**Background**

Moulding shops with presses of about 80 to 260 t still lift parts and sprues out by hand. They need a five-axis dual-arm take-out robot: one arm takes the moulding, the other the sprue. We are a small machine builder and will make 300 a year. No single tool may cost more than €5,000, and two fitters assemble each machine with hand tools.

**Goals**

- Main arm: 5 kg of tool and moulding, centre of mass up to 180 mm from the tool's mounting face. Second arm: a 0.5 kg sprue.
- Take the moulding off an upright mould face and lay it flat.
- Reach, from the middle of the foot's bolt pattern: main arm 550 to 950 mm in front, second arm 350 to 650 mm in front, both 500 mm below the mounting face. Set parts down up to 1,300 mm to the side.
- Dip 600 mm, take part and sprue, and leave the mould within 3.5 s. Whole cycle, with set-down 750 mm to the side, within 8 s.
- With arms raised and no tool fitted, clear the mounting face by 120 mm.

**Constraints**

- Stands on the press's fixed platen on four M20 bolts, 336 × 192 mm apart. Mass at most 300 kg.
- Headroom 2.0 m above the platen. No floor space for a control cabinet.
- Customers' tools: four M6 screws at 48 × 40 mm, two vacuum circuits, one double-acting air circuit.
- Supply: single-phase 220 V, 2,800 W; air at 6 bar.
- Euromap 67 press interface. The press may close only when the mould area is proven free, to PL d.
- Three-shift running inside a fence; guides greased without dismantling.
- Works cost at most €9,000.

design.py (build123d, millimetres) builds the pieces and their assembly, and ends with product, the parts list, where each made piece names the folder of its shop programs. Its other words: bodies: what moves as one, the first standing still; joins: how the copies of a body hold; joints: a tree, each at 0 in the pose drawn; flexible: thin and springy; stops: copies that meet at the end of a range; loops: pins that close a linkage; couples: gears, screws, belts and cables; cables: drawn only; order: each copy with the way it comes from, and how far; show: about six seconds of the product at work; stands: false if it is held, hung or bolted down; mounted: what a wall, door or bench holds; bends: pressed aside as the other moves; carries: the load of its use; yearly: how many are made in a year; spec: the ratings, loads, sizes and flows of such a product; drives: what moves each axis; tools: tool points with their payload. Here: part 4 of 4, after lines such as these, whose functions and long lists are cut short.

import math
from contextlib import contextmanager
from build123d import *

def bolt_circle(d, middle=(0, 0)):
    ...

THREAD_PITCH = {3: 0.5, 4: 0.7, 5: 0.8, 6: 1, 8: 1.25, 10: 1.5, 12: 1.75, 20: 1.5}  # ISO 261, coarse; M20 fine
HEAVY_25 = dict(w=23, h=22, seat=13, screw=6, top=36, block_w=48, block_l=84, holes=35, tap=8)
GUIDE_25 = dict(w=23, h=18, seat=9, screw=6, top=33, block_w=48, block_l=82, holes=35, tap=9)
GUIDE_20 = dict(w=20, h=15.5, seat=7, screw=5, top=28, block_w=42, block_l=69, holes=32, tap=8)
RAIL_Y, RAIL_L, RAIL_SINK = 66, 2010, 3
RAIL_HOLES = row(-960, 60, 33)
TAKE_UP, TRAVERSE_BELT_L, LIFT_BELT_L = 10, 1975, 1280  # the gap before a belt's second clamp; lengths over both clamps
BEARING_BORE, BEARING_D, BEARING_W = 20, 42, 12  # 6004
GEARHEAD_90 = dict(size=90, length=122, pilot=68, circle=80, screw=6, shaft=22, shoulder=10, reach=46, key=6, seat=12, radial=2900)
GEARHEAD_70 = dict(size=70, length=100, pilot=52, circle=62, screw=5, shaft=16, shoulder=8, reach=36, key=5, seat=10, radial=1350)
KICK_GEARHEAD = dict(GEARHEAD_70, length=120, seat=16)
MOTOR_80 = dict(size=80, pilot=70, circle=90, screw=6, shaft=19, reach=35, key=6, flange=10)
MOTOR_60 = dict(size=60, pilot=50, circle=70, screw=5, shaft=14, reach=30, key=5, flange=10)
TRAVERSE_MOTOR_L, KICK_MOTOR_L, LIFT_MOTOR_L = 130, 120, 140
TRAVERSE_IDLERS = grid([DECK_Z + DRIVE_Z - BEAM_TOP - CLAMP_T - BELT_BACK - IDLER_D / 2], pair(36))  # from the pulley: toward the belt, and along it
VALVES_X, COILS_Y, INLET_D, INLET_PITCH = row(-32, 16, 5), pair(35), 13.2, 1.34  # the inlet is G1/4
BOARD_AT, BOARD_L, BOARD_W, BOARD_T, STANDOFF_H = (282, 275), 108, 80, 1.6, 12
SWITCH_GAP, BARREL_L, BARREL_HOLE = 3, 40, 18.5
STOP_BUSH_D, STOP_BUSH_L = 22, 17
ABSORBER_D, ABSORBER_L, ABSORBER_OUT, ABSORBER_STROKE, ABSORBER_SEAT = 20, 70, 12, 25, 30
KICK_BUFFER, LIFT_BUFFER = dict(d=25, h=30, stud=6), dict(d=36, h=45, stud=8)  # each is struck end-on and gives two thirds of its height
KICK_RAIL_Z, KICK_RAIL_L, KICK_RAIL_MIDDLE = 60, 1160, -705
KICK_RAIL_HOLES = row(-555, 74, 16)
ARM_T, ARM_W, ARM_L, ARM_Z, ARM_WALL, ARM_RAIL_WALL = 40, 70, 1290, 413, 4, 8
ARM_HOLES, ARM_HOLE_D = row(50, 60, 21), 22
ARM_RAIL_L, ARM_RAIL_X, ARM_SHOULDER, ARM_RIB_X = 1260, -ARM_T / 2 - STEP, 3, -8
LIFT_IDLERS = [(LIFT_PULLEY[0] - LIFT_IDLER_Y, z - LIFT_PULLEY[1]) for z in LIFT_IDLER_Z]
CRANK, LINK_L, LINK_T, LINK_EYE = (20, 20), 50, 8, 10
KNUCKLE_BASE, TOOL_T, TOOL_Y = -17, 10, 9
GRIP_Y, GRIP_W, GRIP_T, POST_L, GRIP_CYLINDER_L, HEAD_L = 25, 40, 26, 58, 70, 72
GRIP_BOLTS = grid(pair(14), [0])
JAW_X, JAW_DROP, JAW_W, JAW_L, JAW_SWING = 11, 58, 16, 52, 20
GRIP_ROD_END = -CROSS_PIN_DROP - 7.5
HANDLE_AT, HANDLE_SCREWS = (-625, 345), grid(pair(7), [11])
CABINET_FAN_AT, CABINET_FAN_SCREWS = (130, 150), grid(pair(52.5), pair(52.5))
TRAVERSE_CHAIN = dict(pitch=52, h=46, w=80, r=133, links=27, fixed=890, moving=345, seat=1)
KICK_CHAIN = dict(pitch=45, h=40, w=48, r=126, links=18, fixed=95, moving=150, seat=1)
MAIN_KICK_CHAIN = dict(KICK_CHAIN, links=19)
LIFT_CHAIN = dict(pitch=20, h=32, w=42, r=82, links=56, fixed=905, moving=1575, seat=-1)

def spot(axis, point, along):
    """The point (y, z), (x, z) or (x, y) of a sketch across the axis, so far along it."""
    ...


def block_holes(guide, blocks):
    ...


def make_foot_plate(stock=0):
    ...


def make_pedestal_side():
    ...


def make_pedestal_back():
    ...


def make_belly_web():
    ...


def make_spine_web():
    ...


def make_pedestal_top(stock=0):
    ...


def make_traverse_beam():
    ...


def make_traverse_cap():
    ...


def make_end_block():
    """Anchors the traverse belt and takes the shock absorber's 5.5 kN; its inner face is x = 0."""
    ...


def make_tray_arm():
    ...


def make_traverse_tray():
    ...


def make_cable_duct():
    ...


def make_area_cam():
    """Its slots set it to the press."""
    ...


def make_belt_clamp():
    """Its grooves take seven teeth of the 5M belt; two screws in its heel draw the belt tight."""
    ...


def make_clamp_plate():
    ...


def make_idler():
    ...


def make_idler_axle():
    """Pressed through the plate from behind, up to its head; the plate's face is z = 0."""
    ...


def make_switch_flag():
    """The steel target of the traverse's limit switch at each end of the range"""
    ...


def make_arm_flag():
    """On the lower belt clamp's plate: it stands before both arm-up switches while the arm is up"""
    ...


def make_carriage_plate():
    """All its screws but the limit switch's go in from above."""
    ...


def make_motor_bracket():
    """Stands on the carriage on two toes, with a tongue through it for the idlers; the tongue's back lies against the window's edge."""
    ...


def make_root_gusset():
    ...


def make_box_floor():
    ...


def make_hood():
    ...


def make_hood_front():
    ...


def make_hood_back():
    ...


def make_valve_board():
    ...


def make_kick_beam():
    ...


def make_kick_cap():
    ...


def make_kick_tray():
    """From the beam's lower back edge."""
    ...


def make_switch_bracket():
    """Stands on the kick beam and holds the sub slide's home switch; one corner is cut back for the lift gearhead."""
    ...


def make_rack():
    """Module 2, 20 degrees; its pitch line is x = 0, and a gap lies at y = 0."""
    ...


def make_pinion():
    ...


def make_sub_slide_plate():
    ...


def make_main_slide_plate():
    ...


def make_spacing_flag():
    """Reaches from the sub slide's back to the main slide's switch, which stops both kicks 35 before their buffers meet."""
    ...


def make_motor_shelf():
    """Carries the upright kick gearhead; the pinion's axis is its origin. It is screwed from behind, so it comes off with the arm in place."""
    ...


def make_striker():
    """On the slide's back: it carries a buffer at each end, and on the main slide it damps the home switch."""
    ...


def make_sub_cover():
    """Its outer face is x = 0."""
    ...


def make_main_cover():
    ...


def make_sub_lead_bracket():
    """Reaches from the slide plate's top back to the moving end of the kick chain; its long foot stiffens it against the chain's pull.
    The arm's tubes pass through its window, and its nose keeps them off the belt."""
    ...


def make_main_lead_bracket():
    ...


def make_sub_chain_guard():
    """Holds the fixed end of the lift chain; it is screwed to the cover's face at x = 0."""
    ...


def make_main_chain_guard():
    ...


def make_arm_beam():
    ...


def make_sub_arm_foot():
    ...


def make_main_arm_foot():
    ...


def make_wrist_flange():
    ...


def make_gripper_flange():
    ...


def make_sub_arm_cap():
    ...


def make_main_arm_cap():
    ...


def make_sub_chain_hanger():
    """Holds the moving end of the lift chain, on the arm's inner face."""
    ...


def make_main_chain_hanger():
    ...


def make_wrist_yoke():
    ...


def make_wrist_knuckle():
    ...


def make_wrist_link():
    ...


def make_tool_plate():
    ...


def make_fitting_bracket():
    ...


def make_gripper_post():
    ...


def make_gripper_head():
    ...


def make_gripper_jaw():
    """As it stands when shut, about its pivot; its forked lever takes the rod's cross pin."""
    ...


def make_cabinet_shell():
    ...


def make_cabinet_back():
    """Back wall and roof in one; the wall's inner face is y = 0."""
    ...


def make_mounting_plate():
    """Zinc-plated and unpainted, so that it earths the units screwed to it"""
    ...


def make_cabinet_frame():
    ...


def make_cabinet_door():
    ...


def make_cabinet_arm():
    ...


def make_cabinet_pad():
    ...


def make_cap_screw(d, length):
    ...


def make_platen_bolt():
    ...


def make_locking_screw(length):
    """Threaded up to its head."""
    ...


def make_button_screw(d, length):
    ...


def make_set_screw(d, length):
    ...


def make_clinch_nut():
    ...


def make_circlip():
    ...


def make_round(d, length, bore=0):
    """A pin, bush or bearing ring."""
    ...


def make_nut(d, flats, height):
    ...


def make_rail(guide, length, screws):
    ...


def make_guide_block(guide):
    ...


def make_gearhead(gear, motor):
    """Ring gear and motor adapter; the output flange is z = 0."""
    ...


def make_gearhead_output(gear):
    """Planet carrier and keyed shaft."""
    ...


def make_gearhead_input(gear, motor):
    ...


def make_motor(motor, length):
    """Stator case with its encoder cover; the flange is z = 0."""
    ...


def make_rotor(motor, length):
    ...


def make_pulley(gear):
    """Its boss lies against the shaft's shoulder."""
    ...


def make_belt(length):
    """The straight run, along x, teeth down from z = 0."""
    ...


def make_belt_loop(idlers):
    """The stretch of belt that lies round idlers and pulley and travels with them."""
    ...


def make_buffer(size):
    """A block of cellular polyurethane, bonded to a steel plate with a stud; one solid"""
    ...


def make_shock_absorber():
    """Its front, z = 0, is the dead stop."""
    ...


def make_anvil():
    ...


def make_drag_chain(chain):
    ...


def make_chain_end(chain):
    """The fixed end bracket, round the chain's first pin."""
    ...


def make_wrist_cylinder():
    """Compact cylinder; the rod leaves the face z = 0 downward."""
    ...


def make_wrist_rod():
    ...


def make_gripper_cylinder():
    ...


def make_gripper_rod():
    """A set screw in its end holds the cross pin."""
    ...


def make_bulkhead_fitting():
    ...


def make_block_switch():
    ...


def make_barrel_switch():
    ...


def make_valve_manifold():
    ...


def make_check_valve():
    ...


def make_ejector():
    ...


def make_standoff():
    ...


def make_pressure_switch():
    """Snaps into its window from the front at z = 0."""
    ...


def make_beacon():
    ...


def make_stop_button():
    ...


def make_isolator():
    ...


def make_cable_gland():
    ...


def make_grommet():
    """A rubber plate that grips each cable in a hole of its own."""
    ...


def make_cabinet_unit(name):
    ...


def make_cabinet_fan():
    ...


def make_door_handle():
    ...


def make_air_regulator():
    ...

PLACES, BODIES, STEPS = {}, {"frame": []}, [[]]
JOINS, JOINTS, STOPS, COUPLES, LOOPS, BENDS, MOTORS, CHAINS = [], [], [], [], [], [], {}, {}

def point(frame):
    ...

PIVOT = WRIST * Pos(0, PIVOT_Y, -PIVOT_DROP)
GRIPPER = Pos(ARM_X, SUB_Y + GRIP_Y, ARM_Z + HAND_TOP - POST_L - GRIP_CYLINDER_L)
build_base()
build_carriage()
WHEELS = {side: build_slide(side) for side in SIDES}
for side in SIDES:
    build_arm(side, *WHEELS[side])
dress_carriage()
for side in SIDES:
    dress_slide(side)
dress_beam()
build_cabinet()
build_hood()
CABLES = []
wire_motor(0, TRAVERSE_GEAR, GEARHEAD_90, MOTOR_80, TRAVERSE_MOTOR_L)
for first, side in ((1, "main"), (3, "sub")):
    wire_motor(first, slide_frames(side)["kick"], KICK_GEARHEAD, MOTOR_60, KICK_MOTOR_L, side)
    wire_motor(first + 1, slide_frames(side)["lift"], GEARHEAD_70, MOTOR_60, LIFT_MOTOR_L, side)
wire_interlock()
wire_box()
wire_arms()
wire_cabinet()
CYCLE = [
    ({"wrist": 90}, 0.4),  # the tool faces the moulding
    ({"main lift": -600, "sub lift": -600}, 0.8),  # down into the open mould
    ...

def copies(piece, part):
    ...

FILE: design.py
if __name__ == "__main__":
    assembly = Compound(children=[
        *copies("Foot plate", make_foot_plate()),  # Foot plate
        *copies("Pedestal back", make_pedestal_back()),  # Pedestal back
        *copies("Belly web", make_belly_web()),  # Belly web
        *copies("Spine web", make_spine_web()),  # Spine web
        *copies("Pedestal side", make_pedestal_side()),  # Pedestal side
        *copies("Pedestal top", make_pedestal_top()),  # Pedestal top
        *copies("Platen bolt", make_platen_bolt()),  # Platen bolt
        *copies("Locking screw M8x60", make_locking_screw(60)),  # Locking screw M8x60
        *copies("Traverse beam", make_traverse_beam()),  # Traverse beam
        *copies("Traverse rail", make_rail(HEAVY_25, RAIL_L, RAIL_HOLES)),  # Traverse rail
        *copies("Carriage plate", make_carriage_plate()),  # Carriage plate
        *copies("Traverse block", make_guide_block(HEAVY_25)),  # Traverse block
        *copies("Shock absorber", make_shock_absorber()),  # Shock absorber
        *copies("Shock absorber rod", make_round(8, ABSORBER_STROKE + 19)),  # Shock absorber rod
        *copies("Absorber nut", make_nut(ABSORBER_D, 24, 6)),  # Absorber nut
        *copies("Motor bracket", make_motor_bracket()),  # Motor bracket
        *copies("Idler axle", make_idler_axle()),  # Idler axle
        *copies("Traverse gearhead output", make_gearhead_output(GEARHEAD_90)),  # Traverse gearhead output

        *copies("Traverse gearhead input", make_gearhead_input(GEARHEAD_90, MOTOR_80)),  # Traverse gearhead input
        *copies("Traverse gearhead", make_gearhead(GEARHEAD_90, MOTOR_80)),  # Traverse gearhead
        *copies("Traverse motor", make_motor(MOTOR_80, TRAVERSE_MOTOR_L)),  # Traverse motor
        *copies("Traverse rotor", make_rotor(MOTOR_80, TRAVERSE_MOTOR_L)),  # Traverse rotor
        *copies("Traverse pulley", make_pulley(GEARHEAD_90)),  # Traverse pulley
        *copies("Pulley", make_pulley(GEARHEAD_70)),  # Pulley
        *copies("Set screw", make_set_screw(5, 6)),  # Set screw
        *copies("Idler", make_idler()),  # Idler
        *copies("Bearing outer ring", make_round(BEARING_D, BEARING_W, 27.1)),  # Bearing outer ring
        *copies("Bearing inner ring", make_round(27, BEARING_W, BEARING_BORE)),  # Bearing inner ring
        *copies("Circlip", make_circlip()),  # Circlip
        *copies("Guide block 25", make_guide_block(GUIDE_25)),  # Guide block 25
        *copies("Kick beam", make_kick_beam()),  # Kick beam
        *copies("Root gusset", make_root_gusset()),  # Root gusset
        *copies("Kick rail", make_rail(GUIDE_25, KICK_RAIL_L, KICK_RAIL_HOLES)),  # Kick rail
        *copies("Rack", make_rack()),  # Rack
        *copies("Home switch", make_barrel_switch()),  # Home switch
        *copies("Area switch", make_barrel_switch()),  # Area switch
        *copies("Switch nut", make_nut(18, 24, 4)),  # Switch nut
        *copies("End block", make_end_block()),  # End block
        *copies("Belt clamp", make_belt_clamp()),  # Belt clamp
        *copies("Tension nut", make_nut(6, 10, 3)),  # Tension nut
        *copies("Traverse belt", make_belt(TRAVERSE_BELT_L)),  # Traverse belt
        *copies("Traverse belt loop", make_belt_loop(TRAVERSE_IDLERS)),  # Traverse belt loop
        *copies("Clamp plate", make_clamp_plate()),  # Clamp plate
        *copies("Buffer", make_buffer(KICK_BUFFER)),  # Buffer
        *copies("Lift buffer", make_buffer(LIFT_BUFFER)),  # Lift buffer
        *copies("Sub slide plate", make_sub_slide_plate()),  # Sub slide plate
        *copies("Striker", make_striker()),  # Striker
        *copies("Guide block 20", make_guide_block(GUIDE_20)),  # Guide block 20
        *copies("Lift gearhead output", make_gearhead_output(GEARHEAD_70)),  # Lift gearhead output
        *copies("Lift gearhead input", make_gearhead_input(GEARHEAD_70, MOTOR_60)),  # Lift gearhead input
        *copies("Lift gearhead", make_gearhead(GEARHEAD_70, MOTOR_60)),  # Lift gearhead
        *copies("Sub lift motor", make_motor(MOTOR_60, LIFT_MOTOR_L)),  # Sub lift motor
        *copies("Sub lift rotor", make_rotor(MOTOR_60, LIFT_MOTOR_L)),  # Sub lift rotor
        *copies("Stop bush", make_round(STOP_BUSH_D, STOP_BUSH_L, 10.2)),  # Stop bush
        *copies("Limit switch", make_block_switch()),  # Limit switch
        *copies("Safety switch", make_block_switch()),  # Safety switch
        *copies("Spacing flag", make_spacing_flag()),  # Spacing flag
        *copies("Motor shelf", make_motor_shelf()),  # Motor shelf
        *copies("Kick gearhead output", make_gearhead_output(KICK_GEARHEAD)),  # Kick gearhead output
        *copies("Kick gearhead input", make_gearhead_input(KICK_GEARHEAD, MOTOR_60)),  # Kick gearhead input
        *copies("Kick gearhead", make_gearhead(KICK_GEARHEAD, MOTOR_60)),  # Kick gearhead
        *copies("Pinion", make_pinion()),  # Pinion
        *copies("Kick motor", make_motor(MOTOR_60, KICK_MOTOR_L)),  # Kick motor
        *copies("Kick rotor", make_rotor(MOTOR_60, KICK_MOTOR_L)),  # Kick rotor
        *copies("Main slide plate", make_main_slide_plate()),  # Main slide plate
        *copies("Main lift motor", make_motor(MOTOR_60, LIFT_MOTOR_L)),  # Main lift motor
        *copies("Main lift rotor", make_rotor(MOTOR_60, LIFT_MOTOR_L)),  # Main lift rotor
        *copies("Arm beam", make_arm_beam()),  # Arm beam
        *copies("Arm rail", make_rail(GUIDE_20, ARM_RAIL_L, [z - ARM_L / 2 for z in ARM_HOLES])),  # Arm rail
        *copies("Sub arm cap", make_sub_arm_cap()),  # Sub arm cap
        *copies("Sub chain hanger", make_sub_chain_hanger()),  # Sub chain hanger
        *copies("Clinch nut", make_clinch_nut()),  # Clinch nut
        *copies("Gripper rod", make_gripper_rod()),  # Gripper rod
        *copies("Gripper cylinder", make_gripper_cylinder()),  # Gripper cylinder
        *copies("Gripper head", make_gripper_head()),  # Gripper head
        *copies("Pin screw", make_set_screw(3, 5)),  # Pin screw
        *copies("Gripper jaw", make_gripper_jaw()),  # Gripper jaw
        *copies("Gripper post", make_gripper_post()),  # Gripper post
        *copies("Gripper flange", make_gripper_flange()),  # Gripper flange
        *copies("Sub arm foot", make_sub_arm_foot()),  # Sub arm foot
        *copies("Lift belt", make_belt(LIFT_BELT_L)),  # Lift belt
        *copies("Lift belt loop", make_belt_loop(LIFT_IDLERS)),  # Lift belt loop
        *copies("Switch flag", make_switch_flag()),  # Switch flag
        *copies("Arm flag", make_arm_flag()),  # Arm flag
        *copies("Main arm cap", make_main_arm_cap()),  # Main arm cap
        *copies("Main chain hanger", make_main_chain_hanger()),  # Main chain hanger
        *copies("Wrist rod", make_wrist_rod()),  # Wrist rod
        *copies("Wrist cylinder", make_wrist_cylinder()),  # Wrist cylinder
        *copies("Wrist link", make_wrist_link()),  # Wrist link
        *copies("Link bush", make_round(LINK_EYE + 0.03, LINK_T, 8.07)),  # Link bush
        *copies("Wrist yoke", make_wrist_yoke()),  # Wrist yoke
        *copies("Anvil", make_anvil()),  # Anvil
        *copies("Wrist flange", make_wrist_flange()),  # Wrist flange
        *copies("Wrist knuckle", make_wrist_knuckle()),  # Wrist knuckle
        *copies("Pivot bush", make_round(12.03, 12, 10.07)),  # Pivot bush
        *copies("Tool plate", make_tool_plate()),  # Tool plate
        *copies("Stop screw", make_set_screw(8, 10)),  # Stop screw
        *copies("Lock screw", make_set_screw(4, 6)),  # Lock screw
        *copies("Main arm foot", make_main_arm_foot()),  # Main arm foot
        *copies("Fitting bracket", make_fitting_bracket()),  # Fitting bracket
        *copies("Bulkhead fitting", make_bulkhead_fitting()),  # Bulkhead fitting
        *copies("Fitting nut", make_nut(12, 18, 6)),  # Fitting nut
        *copies("Kick cap", make_kick_cap()),  # Kick cap
        *copies("Kick tray", make_kick_tray()),  # Kick tray
        *copies("Switch bracket", make_switch_bracket()),  # Switch bracket
        *copies("Box floor", make_box_floor()),  # Box floor
        *copies("Earth stud", make_button_screw(5, 10)),  # Earth stud
        *copies("Earth nut", make_nut(5, 8, 4.7)),  # Earth nut
        *copies("Valve manifold", make_valve_manifold()),  # Valve manifold
        *copies("Check valve", make_check_valve()),  # Check valve
        *copies("Vacuum ejector", make_ejector()),  # Vacuum ejector
        *copies("Standoff", make_standoff()),  # Standoff
        *copies("Valve board", make_valve_board()),  # Valve board
        *copies("Sub lead bracket", make_sub_lead_bracket()),  # Sub lead bracket
        *copies("Sub cover", make_sub_cover()),  # Sub cover
        *copies("Sub chain guard", make_sub_chain_guard()),  # Sub chain guard
        *copies("Kick chain end", make_chain_end(KICK_CHAIN)),  # Kick chain end
        *copies("Sub kick chain", make_drag_chain(KICK_CHAIN)),  # Sub kick chain
        *copies("Lift chain end", make_chain_end(LIFT_CHAIN)),  # Lift chain end
        *copies("Lift chain", make_drag_chain(LIFT_CHAIN)),  # Lift chain
        *copies("Chain nut", make_nut(4, 7, 3.2)),  # Chain nut
        *copies("Main lead bracket", make_main_lead_bracket()),  # Main lead bracket
        *copies("Main cover", make_main_cover()),  # Main cover
        *copies("Main chain guard", make_main_chain_guard()),  # Main chain guard
        *copies("Main kick chain", make_drag_chain(MAIN_KICK_CHAIN)),  # Main kick chain
        *copies("Traverse cap", make_traverse_cap()),  # Traverse cap
        *copies("Tray arm", make_tray_arm()),  # Tray arm
        *copies("Traverse tray", make_traverse_tray()),  # Traverse tray
        *copies("Cable duct", make_cable_duct()),  # Cable duct
        *copies("Area cam", make_area_cam()),  # Area cam
        *copies("Air regulator", make_air_regulator()),  # Air regulator
        *copies("Traverse chain end", make_chain_end(TRAVERSE_CHAIN)),  # Traverse chain end
        *copies("Traverse chain", make_drag_chain(TRAVERSE_CHAIN)),  # Traverse chain
        *copies("Cabinet arm", make_cabinet_arm()),  # Cabinet arm
        *copies("Cabinet pad", make_cabinet_pad()),  # Cabinet pad
        *copies("Cabinet shell", make_cabinet_shell()),  # Cabinet shell
        *copies("Cabinet back", make_cabinet_back()),  # Cabinet back
        *copies("Cabinet frame", make_cabinet_frame()),  # Cabinet frame
        *copies("Cabinet fan", make_cabinet_fan()),  # Cabinet fan
        *copies("Isolator", make_isolator()),  # Isolator
        *copies("Panel nut", make_nut(22, 28, 5)),  # Panel nut
        *copies("Cable gland", make_cable_gland()),  # Cable gland
        *copies("Stop button", make_stop_button()),  # Stop button
        *copies("Mounting plate", make_mounting_plate()),  # Mounting plate
        *copies("Long earth stud", make_button_screw(5, 16)),  # Long earth stud
        *copies("Servo drive", make_cabinet_unit("Servo drive")),  # Servo drive
        *copies("Motion controller", make_cabinet_unit("Motion controller")),  # Motion controller
        *copies("Safety relay", make_cabinet_unit("Safety relay")),  # Safety relay
        *copies("Power supply", make_cabinet_unit("Power supply")),  # Power supply
        *copies("Contactor", make_cabinet_unit("Contactor")),  # Contactor
        *copies("Mains filter", make_cabinet_unit("Mains filter")),  # Mains filter
        *copies("Circuit breaker", make_cabinet_unit("Circuit breaker")),  # Circuit breaker
        *copies("Braking resistor", make_cabinet_unit("Braking resistor")),  # Braking resistor
        *copies("Grommet", make_grommet()),  # Grommet
        *copies("Cabinet door", make_cabinet_door()),  # Cabinet door
        *copies("Door handle", make_door_handle()),  # Door handle
        *copies("Hood", make_hood()),  # Hood
        *copies("Hood front", make_hood_front()),  # Hood front
        *copies("Hood back", make_hood_back()),  # Hood back
        *copies("Pressure switch", make_pressure_switch()),  # Pressure switch
        *copies("Beacon", make_beacon()),  # Beacon
        *copies("Button screw M4x6", make_button_screw(4, 6)),  # Button screw M4x6
        *copies("Button screw M4x8", make_button_screw(4, 8)),  # Button screw M4x8
        *copies("Button screw M4x10", make_button_screw(4, 10)),  # Button screw M4x10
        *copies("Button screw M5x10", make_button_screw(5, 10)),  # Button screw M5x10
        *copies("Button screw M5x12", make_button_screw(5, 12)),  # Button screw M5x12
        *copies("Cap screw M3x6", make_cap_screw(3, 6)),  # Cap screw M3x6
        *copies("Cap screw M3x25", make_cap_screw(3, 25)),  # Cap screw M3x25
        *copies("Cap screw M4x6", make_cap_screw(4, 6)),  # Cap screw M4x6
        *copies("Cap screw M4x25", make_cap_screw(4, 25)),  # Cap screw M4x25
        *copies("Cap screw M5x12", make_cap_screw(5, 12)),  # Cap screw M5x12
        *copies("Cap screw M5x16", make_cap_screw(5, 16)),  # Cap screw M5x16
        *copies("Cap screw M5x20", make_cap_screw(5, 20)),  # Cap screw M5x20
        *copies("Cap screw M5x25", make_cap_screw(5, 25)),  # Cap screw M5x25
        *copies("Cap screw M5x70", make_cap_screw(5, 70)),  # Cap screw M5x70
        *copies("Cap screw M5x100", make_cap_screw(5, 100)),  # Cap screw M5x100
        *copies("Cap screw M6x16", make_cap_screw(6, 16)),  # Cap screw M6x16
        *copies("Cap screw M6x20", make_cap_screw(6, 20)),  # Cap screw M6x20
        *copies("Cap screw M6x25", make_cap_screw(6, 25)),  # Cap screw M6x25
        *copies("Cap screw M6x30", make_cap_screw(6, 30)),  # Cap screw M6x30
        *copies("Cap screw M6x35", make_cap_screw(6, 35)),  # Cap screw M6x35
        *copies("Cap screw M6x40", make_cap_screw(6, 40)),  # Cap screw M6x40
        *copies("Cap screw M6x50", make_cap_screw(6, 50)),  # Cap screw M6x50
        *copies("Cap screw M8x25", make_cap_screw(8, 25)),  # Cap screw M8x25
        *copies("Cap screw M8x30", make_cap_screw(8, 30)),  # Cap screw M8x30
        *copies("Cap screw M10x20", make_cap_screw(10, 20)),  # Cap screw M10x20
        *copies("Cap screw M10x30", make_cap_screw(10, 30)),  # Cap screw M10x30
        *copies("Cap screw M10x35", make_cap_screw(10, 35)),  # Cap screw M10x35
        *copies("Cap screw M12x30", make_cap_screw(12, 30)),  # Cap screw M12x30
        *copies("Dowel pin 5x16", make_round(5, 16)),  # Dowel pin 5x16
        *copies("Dowel pin 5x26", make_round(5, 26)),  # Dowel pin 5x26
        *copies("Dowel pin 8x16", make_round(8, 16)),  # Dowel pin 8x16
        *copies("Dowel pin 8x26", make_round(8, 26)),  # Dowel pin 8x26
        *copies("Dowel pin 10x24", make_round(10, 24)),  # Dowel pin 10x24
        *copies("Dowel pin 10x50", make_round(10, 50)),  # Dowel pin 10x50
    ])


def tapped(d, points, axis, start, end, pitch=None, male=False):
    return [{"male": male, "d": d, "pitch": pitch or THREAD_PITCH[d], "from": list(spot(axis, p, start)), "to": list(spot(axis, p, end))} for p in points]


def made(material, finish, *names):
    return {name: {"folder": name.lower().replace(" ", "_"), "material": material, "finish": finish} for name in names}


def bought(name, material, finish, grams, threads=None):
    return {"bought": name, "material": material, "finish": finish, "grams": grams, **({"threads": threads} if threads else {})}


def guide_block(name, guide, grams):
    return bought(name, "steel", "steel", grams, tapped(guide["screw"], block_holes(guide, [(0, 0)]), "z", guide["top"], guide["top"] - guide["tap"]))


def gearhead(kind, gear, motor, ratio, grams):
    name, end = f"planetary gearbox, {gear['size']} frame, {ratio}:1, 10 arcmin, shaft {gear['shaft']}, rated {gear['radial']} N radial", -gear["length"]
    threads = tapped(gear["screw"], bolt_circle(gear["circle"]), "z", 0, -13) + tapped(motor["screw"], bolt_circle(motor["circle"]), "z", end, end + 13)
    return {f"{kind} gearhead": bought(name, "aluminium", "aluminium", 0.65 * grams, threads),
            f"{kind} gearhead output": bought(name, "steel", "steel", 0.28 * grams), f"{kind} gearhead input": bought(name, "steel", "steel", 0.07 * grams)}


def pulley(gear):
    name = f"timing pulley HTD 5M, 40 teeth, for 30 mm belt, bore {gear['shaft']} with keyway"
    return bought(name, "aluminium", "aluminium", 260, tapped(5, [(0, 0)], "y", 31, gear["shaft"] / 2 + 0.4 * gear["key"] + 0.3))


def buffer(size, joules, grams):
    name = "cellular polyurethane buffer {d} x {h} with M{stud} stud, ".format(**size) + f"{joules} J"
    return bought(name, "TPU", "grey rubber", grams, tapped(size["stud"], [(0, 0)], "z", 0, -10, male=True))


def servo(kind, rating, grams):
    name = f"AC servo motor 220 V {rating}, 3000 rpm, 17-bit absolute encoder"
    return {f"{kind} motor": bought(name, "aluminium", "#2b2d31 paint", 0.75 * grams), f"{kind} rotor": bought(name, "steel", "steel", 0.25 * grams)}


def drag_chain(kind, chains, finish, grams_a_link):
    name = "drag chain, pitch {pitch}, {h} x {w}, R{r}, with end brackets".format(**[*chains.values()][0])
    return {f"{kind} chain end": bought(name, "steel", finish, 2 * grams_a_link),
            **{piece: bought(name, "PA6-GF30", finish, grams_a_link * chain["links"]) for piece, chain in chains.items()}}


def panel_thread(length):
    return tapped(22, [(0, 0)], "z", 0, -length, 1.5, True)


WHITE = "#eceef0 paint"
SIZE_25, SIZE_20 = "linear guide EG25, size 25 profile rail and block", "linear guide EG20, size 20 profile rail and block"
HEAVY = "linear guide HGL25, heavy series size 25 profile rail and block"
ABSORBER = "hydraulic shock absorber M20x1.5, stroke 25, 120 J a stroke"
BELT = "toothed belt HTD 5M-30, open, polyurethane with steel cords"
FLIP, GRIP = "compact air cylinder, bore 40, stroke 42, 6 bar, with 0.9 J air cushions at both ends, clevis and two reed switches", "air cylinder, bore 20, stroke 10, 6 bar, with reed switch"
STANDARDS = {"Cap screw": "ISO4762", "Button screw": "ISO7380", "Dowel pin": "ISO2338"}
RUNNING_PINS = ((5, 26), (8, 16), (8, 26), (10, 50))

product = {
    "name": "Five-axis dual-arm take-out robot for an injection moulding press",
    "yearly": 300,
    "pieces": {
        **made("mild steel S235", WHITE, "Foot plate", "Pedestal side", "Pedestal back", "Belly web", "Spine web", "Pedestal top", "Cabinet arm", "Cabinet pad",
               "Box floor", *(f"{side} {part}" for side in ("Main", "Sub") for part in ("lead bracket", "chain guard"))),
        **made("mild steel S235", "grey paint", "Tray arm"),
        **made("mild steel S235", "zinc steel", "Clamp plate", "Switch flag", "Arm flag", "Fitting bracket", "Mounting plate"),
        **made("mild steel S235", "#9a9468 zinc", "End block"),
        **made("steel DC01", WHITE, "Traverse tray", "Cable duct", "Kick tray", "Hood", "Hood front", "Hood back", "Switch bracket",
               "Cabinet shell", "Cabinet back", "Cabinet frame", "Cabinet door",
               *(f"{side} {part}" for side in ("Main", "Sub") for part in ("cover", "chain hanger"))),
        **made("steel DC01", "black paint", "Area cam", "Spacing flag"),
        **made("aluminium 6063-T6", WHITE, "Traverse beam", "Kick beam", "Arm beam"),
        **made("aluminium 6061-T6", "black anodised", "Carriage plate", "Main slide plate", "Sub slide plate", "Wrist yoke", "Wrist knuckle", "Tool plate"),
        **made("aluminium 6061-T6", "anodised aluminium", "Motor bracket", "Root gusset", "Motor shelf", "Striker", "Belt clamp",
               "Main arm foot", "Sub arm foot", "Main arm cap", "Sub arm cap", "Wrist flange", "Gripper flange", "Gripper post", "Gripper head"),
        **made("steel C45", "blackened steel", "Rack", "Pinion", "Idler"),
        **made("alloy steel 42CrMo4", "blackened steel", "Idler axle"),
        **made("steel C45", "nickel", "Wrist link"),
        **made("aluminium 7075-T6", "anodised aluminium", "Gripper jaw"),
        **made("ABS", "#eceef0 plastic", "Traverse cap", "Kick cap"),
        **made("FR4", "green plastic", "Valve board"),
        # Cap screws are class 12.9. Screws in metal go in with medium thread lock; earth studs, locking screws and screws that touch plastic go in dry.
        **{name: {"bought": f"{STANDARDS[name.rpartition(' ')[0]]} {name.rpartition(' ')[2]}"} for name in PLACES if name.rpartition(" ")[0] in STANDARDS},
        "Set screw": {"bought": "ISO4026 M5x6"},
        "Pin screw": {"bought": "ISO4026 M3x5"},
        "Earth stud": {"bought": "ISO7380 M5x10", "finish": "brass"},
        "Long earth stud": {"bought": "ISO7380 M5x16", "finish": "brass"},
        "Earth nut": {"bought": "ISO4032 M5", "finish": "brass"},
        "Stop screw": {"bought": "ISO4026 M8x10"},
        "Lock screw": {"bought": "ISO4026 M4x6", "finish": "brass"},  # bears on the stop screw's thread
        **{f"Dowel pin {d}x{length}": bought(f"hardened and ground dowel pin ISO 8734, {d} m6 x {length}", "steel", "steel", round(0.0062 * d * d * length)) for d, length in RUNNING_PINS},
        "Anvil": bought("hardened rest button, head 10 x 3, shank 6", "steel", "blackened steel", 4),
        "Chain nut": {"bought": "ISO4032 M4", "finish": "blackened steel"},
        "Tension nut": {"bought": "ISO4035 M6"},
        "Clinch nut": {"bought": "CLINCH M4"},
        "Circlip": {**bought("circlip DIN 471, 20 x 1.2", "spring steel", "blackened steel", 1.3), "flexible": True},
        "Fitting nut": {"bought": "ISO4035 M12x1", "finish": "nickel"},
        "Bearing inner ring": {"bought": "BEARING 6004"},
        "Bearing outer ring": {"bought": "BEARING 6004"},
        "Platen bolt": bought("socket head bolt M20 for the platen, class 12.9", "steel", "blackened steel", 125),
        "Locking screw M8x60": bought("hexagon screw M8 x 60, class 8.8, threaded to its head", "steel", "zinc steel", 27,
                                      tapped(8, [(0, 0)], "z", 0, -60, male=True)),
        # The bushes are drawn as they are bought: the press closes each bore by 0.02, which leaves 0.03 to 0.04 on its pin.
        "Pivot bush": bought("sintered bronze bush 10x12x12", "bronze", "bronze", 3),
        "Link bush": bought("sintered bronze bush 8x10x8", "bronze", "bronze", 2),
        "Traverse rail": bought(HEAVY, "steel", "blackened steel", 6450),
        "Traverse block": guide_block(HEAVY, HEAVY_25, 420),
        "Kick rail": bought(SIZE_25, "steel", "steel", 3100),  # drilled to order: the catalogue's pitch is 60
        "Arm rail": bought(SIZE_20, "steel", "steel", 2620),
        "Guide block 25": guide_block(SIZE_25, GUIDE_25, 410),
        "Guide block 20": guide_block(SIZE_20, GUIDE_20, 240),
        **gearhead("Traverse", GEARHEAD_90, MOTOR_80, 8, 3500),
        **gearhead("Lift", GEARHEAD_70, MOTOR_60, 5, 1500),
        **gearhead("Kick", KICK_GEARHEAD, MOTOR_60, 8, 1700),
        **servo("Traverse", "750 W 2.39 N m, 80 frame", 2600),
        **servo("Kick", "400 W 1.27 N m, 60 frame", 1300),
        **servo("Main lift", "600 W 1.91 N m, 60 frame, with 24 V brake 2 N m", 2100),
        **servo("Sub lift", "400 W 1.27 N m, 60 frame, with 24 V brake 1.3 N m", 1750),
        "Traverse pulley": pulley(GEARHEAD_90),
        "Pulley": pulley(GEARHEAD_70),
        "Traverse belt": bought(BELT, "TPU", "black rubber", 250),
        "Lift belt": bought(BELT, "TPU", "black rubber", 160),
        "Traverse belt loop": bought(BELT, "TPU", "black rubber", 30),
        "Lift belt loop": bought(BELT, "TPU", "black rubber", 25),
        "Shock absorber": bought(ABSORBER, "steel", "blackened steel", 135, tapped(ABSORBER_D, [(0, 0)], "z", 0, -ABSORBER_L, male=True)),
        "Shock absorber rod": bought(ABSORBER, "steel", "chrome", 17),
        "Absorber nut": bought("lock nut M20x1.5, 24 across flats", "steel", "blackened steel", 11, tapped(ABSORBER_D, [(0, 0)], "z", 0, 6)),
        "Buffer": buffer(KICK_BUFFER, 15, 16),
        "Lift buffer": buffer(LIFT_BUFFER, 50, 45),
        "Stop bush": bought("steel spacer 10 x 22 x 17", "steel", "blackened steel", 40),
        **drag_chain("Traverse", {"Traverse chain": TRAVERSE_CHAIN}, "black plastic", 55),
        **drag_chain("Kick", {"Main kick chain": MAIN_KICK_CHAIN, "Sub kick chain": KICK_CHAIN}, "#33363f plastic", 34),
        **drag_chain("Lift", {"Lift chain": LIFT_CHAIN}, "#33363f plastic", 21),
        "Wrist cylinder": bought(FLIP, "aluminium", "aluminium", 340),
        "Wrist rod": bought(FLIP, "steel", "chrome", 170),
        "Gripper cylinder": bought(GRIP, "aluminium", "dark grey paint", 130,
                                   tapped(5, GRIP_BOLTS, "z", 0, 14) + tapped(5, GRIP_BOLTS, "z", GRIP_CYLINDER_L, GRIP_CYLINDER_L - 14)),
        "Gripper rod": bought(GRIP, "steel", "chrome", 40, tapped(3, [(0, 0)], "z", GRIP_ROD_END, GRIP_ROD_END + 5)),  # its end is flatted, reamed and tapped to order
        "Bulkhead fitting": bought("bulkhead push-in union for 6 mm tube, M12x1", "brass", "nickel", 22, tapped(12, [(0, 0)], "z", 0, -18, 1, True)),
        "Valve manifold": bought("manifold of five 5/2 double-solenoid valves, 24 V 1 W a coil", "aluminium", "aluminium", 800,
                                 tapped(INLET_D, [(0, 10)], "y", -28, -17, INLET_PITCH)),  # the ejectors' valves have one port plugged
        "Check valve": bought("push-in check valve G1/4 for 8 mm tube", "brass", "nickel", 35, tapped(INLET_D, [(0, 0)], "z", 0, -8, INLET_PITCH, True)),
        "Vacuum ejector": bought("vacuum ejector, 1 mm nozzle", "aluminium", "aluminium", 70),
        "Air regulator": bought("air service unit G1/4: lockable shut-off and dump valve, filter regulator, gauge, pressure switch", "aluminium", "aluminium", 650),
        "Pressure switch": bought("digital vacuum switch 24 V with panel clips", "ABS", "dark grey plastic", 45),
        "Limit switch": bought("inductive proximity switch 18 x 18 x 36, PNP, 24 V, range 5 mm on steel", "PBT-GF30", "black plastic", 30),
        "Home switch": bought("inductive proximity switch M18x1, PNP, 24 V, range 8 mm on all metals", "brass", "black plastic", 45,
                              tapped(18, [(0, 0)], "z", 0, -BARREL_L, 1, True)),
        "Safety switch": bought("fail-safe inductive switch 18 x 18 x 36, two OSSD outputs, PL d, 24 V, range 4 mm", "PBT-GF30", "yellow plastic", 35),
        "Area switch": bought("fail-safe inductive switch M18x1, two OSSD outputs that are off over metal, PL d, 24 V, range 5 mm", "brass", "nickel", 50,
                              tapped(18, [(0, 0)], "z", 0, -BARREL_L, 1, True)),
        "Switch nut": bought("thin nut M18x1", "brass", "nickel", 8, tapped(18, [(0, 0)], "z", 0, 4, 1)),
        "Panel nut": bought("lock nut M22x1.5", "PA6", "black plastic", 2, tapped(22, [(0, 0)], "z", 0, 5, 1.5)),
        "Standoff": bought("hexagon standoff M3x12, male and female", "brass", "brass", 2,
                           tapped(3, [(0, 0)], "z", 0, -5, male=True) + tapped(3, [(0, 0)], "z", STANDOFF_H, STANDOFF_H - 7)),
        "Beacon": bought("LED beacon with buzzer, 70 mm, 24 V 2 W", "PC", "red plastic", 110, panel_thread(16)),
        "Stop button": bought("emergency stop button, 22 mm, two break contacts", "PA6", "red plastic", 60, panel_thread(45)),
        "Isolator": bought("rotary mains switch, 22 mm, two poles, 250 V 20 A", "PA6", "black plastic", 130, panel_thread(60)),
        "Cable gland": bought("cable gland M22x1.5, for the 220 V mains, pendant and press leads", "PA6", "black plastic", 14, panel_thread(12)),
        "Grommet": bought("multi-cable grommet for a hole of 76", "rubber", "black rubber", 38),
        "Door handle": bought("cabinet handle 34 x 66, two M4 inserts", "PA6", "black plastic", 40, tapped(4, HANDLE_SCREWS, "y", 0, -9)),
        "Cabinet fan": bought("fan 120 x 25, 24 V 4 W", "PBT-GF30", "black plastic", 160, tapped(4, CABINET_FAN_SCREWS, "z", 0, 25)),  # with four M4 clip nuts
        "Servo drive": bought("servo driver 220 V, 5.5 A, 16.9 A peak, with safe torque off, dynamic brake and brake output", "PC-ABS V0", "dark grey plastic", 1000),
        "Motion controller": bought("five-axis robot controller 24 V, with pendant and Euromap 67 sockets", "steel", "grey paint", 1100),
        "Safety relay": bought("configurable safety relay 24 V, PL e: eight two-channel inputs, delayed outputs, four relay contacts", "PA6 V0", "yellow plastic", 300),
        "Power supply": bought("power supply 220 V to 24 V 5 A", "aluminium", "aluminium", 620),
        "Contactor": bought("contactor 18 A, three poles and mirror contact, 24 V coil with suppressor", "PA6 V0", "grey plastic", 380),
        "Mains filter": bought("mains filter 250 V 20 A", "steel", "steel", 300),
        "Circuit breaker": bought("circuit breaker C16, two poles", "PA6 V0", "white plastic", 220),
        "Braking resistor": bought("braking resistor 50 ohm", "aluminium", "aluminium", 240),
    },
    "bodies": BODIES,
    "joins": JOINS,
    "joints": JOINTS,  # the kicks' ranges overlap; the controller keeps the slides apart, and a switch and two buffers stand between them
    "stops": STOPS,
    "loops": LOOPS,
    "couples": COUPLES,
    "bends": BENDS,
    # Force = motor torque x ratio x 0.95 / pitch radius. The drives limit the traverse's peak to spare its belt, and the lifts' to spare their gearheads.
    # The brakes hold 314 and 204 N, nearly twice the weight of the loaded arms.
    # The cylinders work at 6 bar. The wrist lifts with 13 N m or more; it returns with 11, helped by the tool's weight.
    # Both jaws together give 2.5 N m when open and 5.5 when shut.
    "drives": [
        {"joint": "traverse", "by": MOTORS["traverse"], "rated": 570, "peak": 1400, "speed": 1200},
        {"joint": "main kick", "by": MOTORS["main kick"], "rated": 400, "peak": 1200, "speed": 800},
        {"joint": "sub kick", "by": MOTORS["sub kick"], "rated": 400, "peak": 1200, "speed": 800},
        {"joint": "main lift", "by": MOTORS["main lift"], "rated": 285, "peak": 350, "speed": 2000, "brake": True},
        {"joint": "sub lift", "by": MOTORS["sub lift"], "rated": 189, "peak": 350, "speed": 2000, "brake": True},
        {"joint": "wrist", "by": MOTORS["wrist"], "rated": 13, "peak": 15, "speed": 225},
        {"joint": "jaws", "by": MOTORS["jaws"], "rated": 2.5, "peak": 5.5, "speed": 200},
    ],
    "tools": [{"on": "Tool plate-1", "at": point(PIVOT * Pos(0, TOOL_Y, KNUCKLE_BASE - TOOL_T)), "payload_kg": 5},
              {"on": "Gripper head-1", "at": point(GRIPPER * Pos(0, 0, -JAW_DROP - 40)), "payload_kg": 0.5}],
    # Supply rails
    #   220 V, 16 A: gland, isolator, breaker C16, filter; then two contactors in series to the five servo drives, and direct to the power supply.
    #   24 V, 5 A, from the power supply: controller 0.6 A, safety relay 0.3 A, contactors 0.4 A, fan 0.2 A, two brakes 0.6 A, valve board 0.7 A.
    #   5 V, 0.05 A, from the valve board's regulator: its controller chip and bus driver.
    #   Earth: from the gland to the cabinet's stud; on to the studs of mounting plate, door, pedestal, carriage and both slides. Each motor's cable has an earth core.
    #   Air, 6 bar: lockable dump valve, filter regulator, 8 mm tube through the traverse chain, check valve, valve manifold, 6 mm tubes to cylinders,
    #   ejectors and tool fittings. No made piece carries air. For service an ejector valve's hand override vents what the check valve holds.
    # Loads
    #   Traverse motor (13 A peak) and encoder: drive 1; two cables through the traverse chain.
    #   Main and sub kick motors (8 A peak) and encoders: drives 2 and 4; two cables each through the traverse and kick chains.
    #   Main and sub lift motors (11 and 8 A peak) and encoders: drives 3 and 5, likewise; each brake has two cores of the power cable, from its drive's brake output,
    #   which is fed through a pole of each contactor.
    #   Stop button: two channels to the safety relay. The drives stop at the peak forces set above; 0.2 s later the relay takes their torque off and drops both contactors,
    #   whose mirror contacts it watches, and the brakes fall in. If the mains fail, the drives short their motors.
    #   Safety switches of both arms and area switch: the safety relay, by cables of their own through the chains. Two of its contacts give the press "mould area free"
    #   while both arms' switches are on, or the area switch is on. That one is off over the cam, so a broken lead counts as over the mould.
    #   Air supply switch: the controller, which starts no stroke under 4 bar.
    #   Pendant and press interlock (Euromap 67): the controller's sockets; their leads leave by two glands, the press's to its plug. The pendant's stop button and enabling switch, the press's
    #   stop chain and its gate chain, with the fence's gate in it, each have two channels to the safety relay; its other two contacts lie in the press's stop chain.
    #   Fan: direct from the power supply. Braking resistor: drive 1, on the drives' common DC link.
    #   Valve board: 24 V from the power supply and RS-485 from the controller; two cables through the traverse chain.
    #   Five valves (wrist, sprue gripper, tool, two vacuum circuits), each with two coils, and beacon: the board's outputs. Without power each valve stays as it is.
    #   The traverse's limit switch, home switches of both kicks, two vacuum switches: the board's inputs, on the carriage.
    #   Two arm-up switches and the slides' spacing switch: the board's inputs, through the kick chains. Three reed switches: through kick and lift chains.
    "cables": CABLES,
    "order": STEPS[0],  # cables and tubes are laid in before covers, door and hood go on, which the order leaves out
    "show": [{"move": move, "seconds": seconds} for move, seconds in CYCLE],
    "stands": False,  # it works inside the press cell's fence; belts, rack and pinions run open
    "carries": [{"on": ["Tool plate-1"], "newtons": 49}],
    "mounted": ["Foot plate-1"] + [f"Platen bolt-{k}" for k in range(1, 5)],  # on the press's fixed platen
    "spec": {"grams": 250000, "volts": 220, "watts": 2800},
}
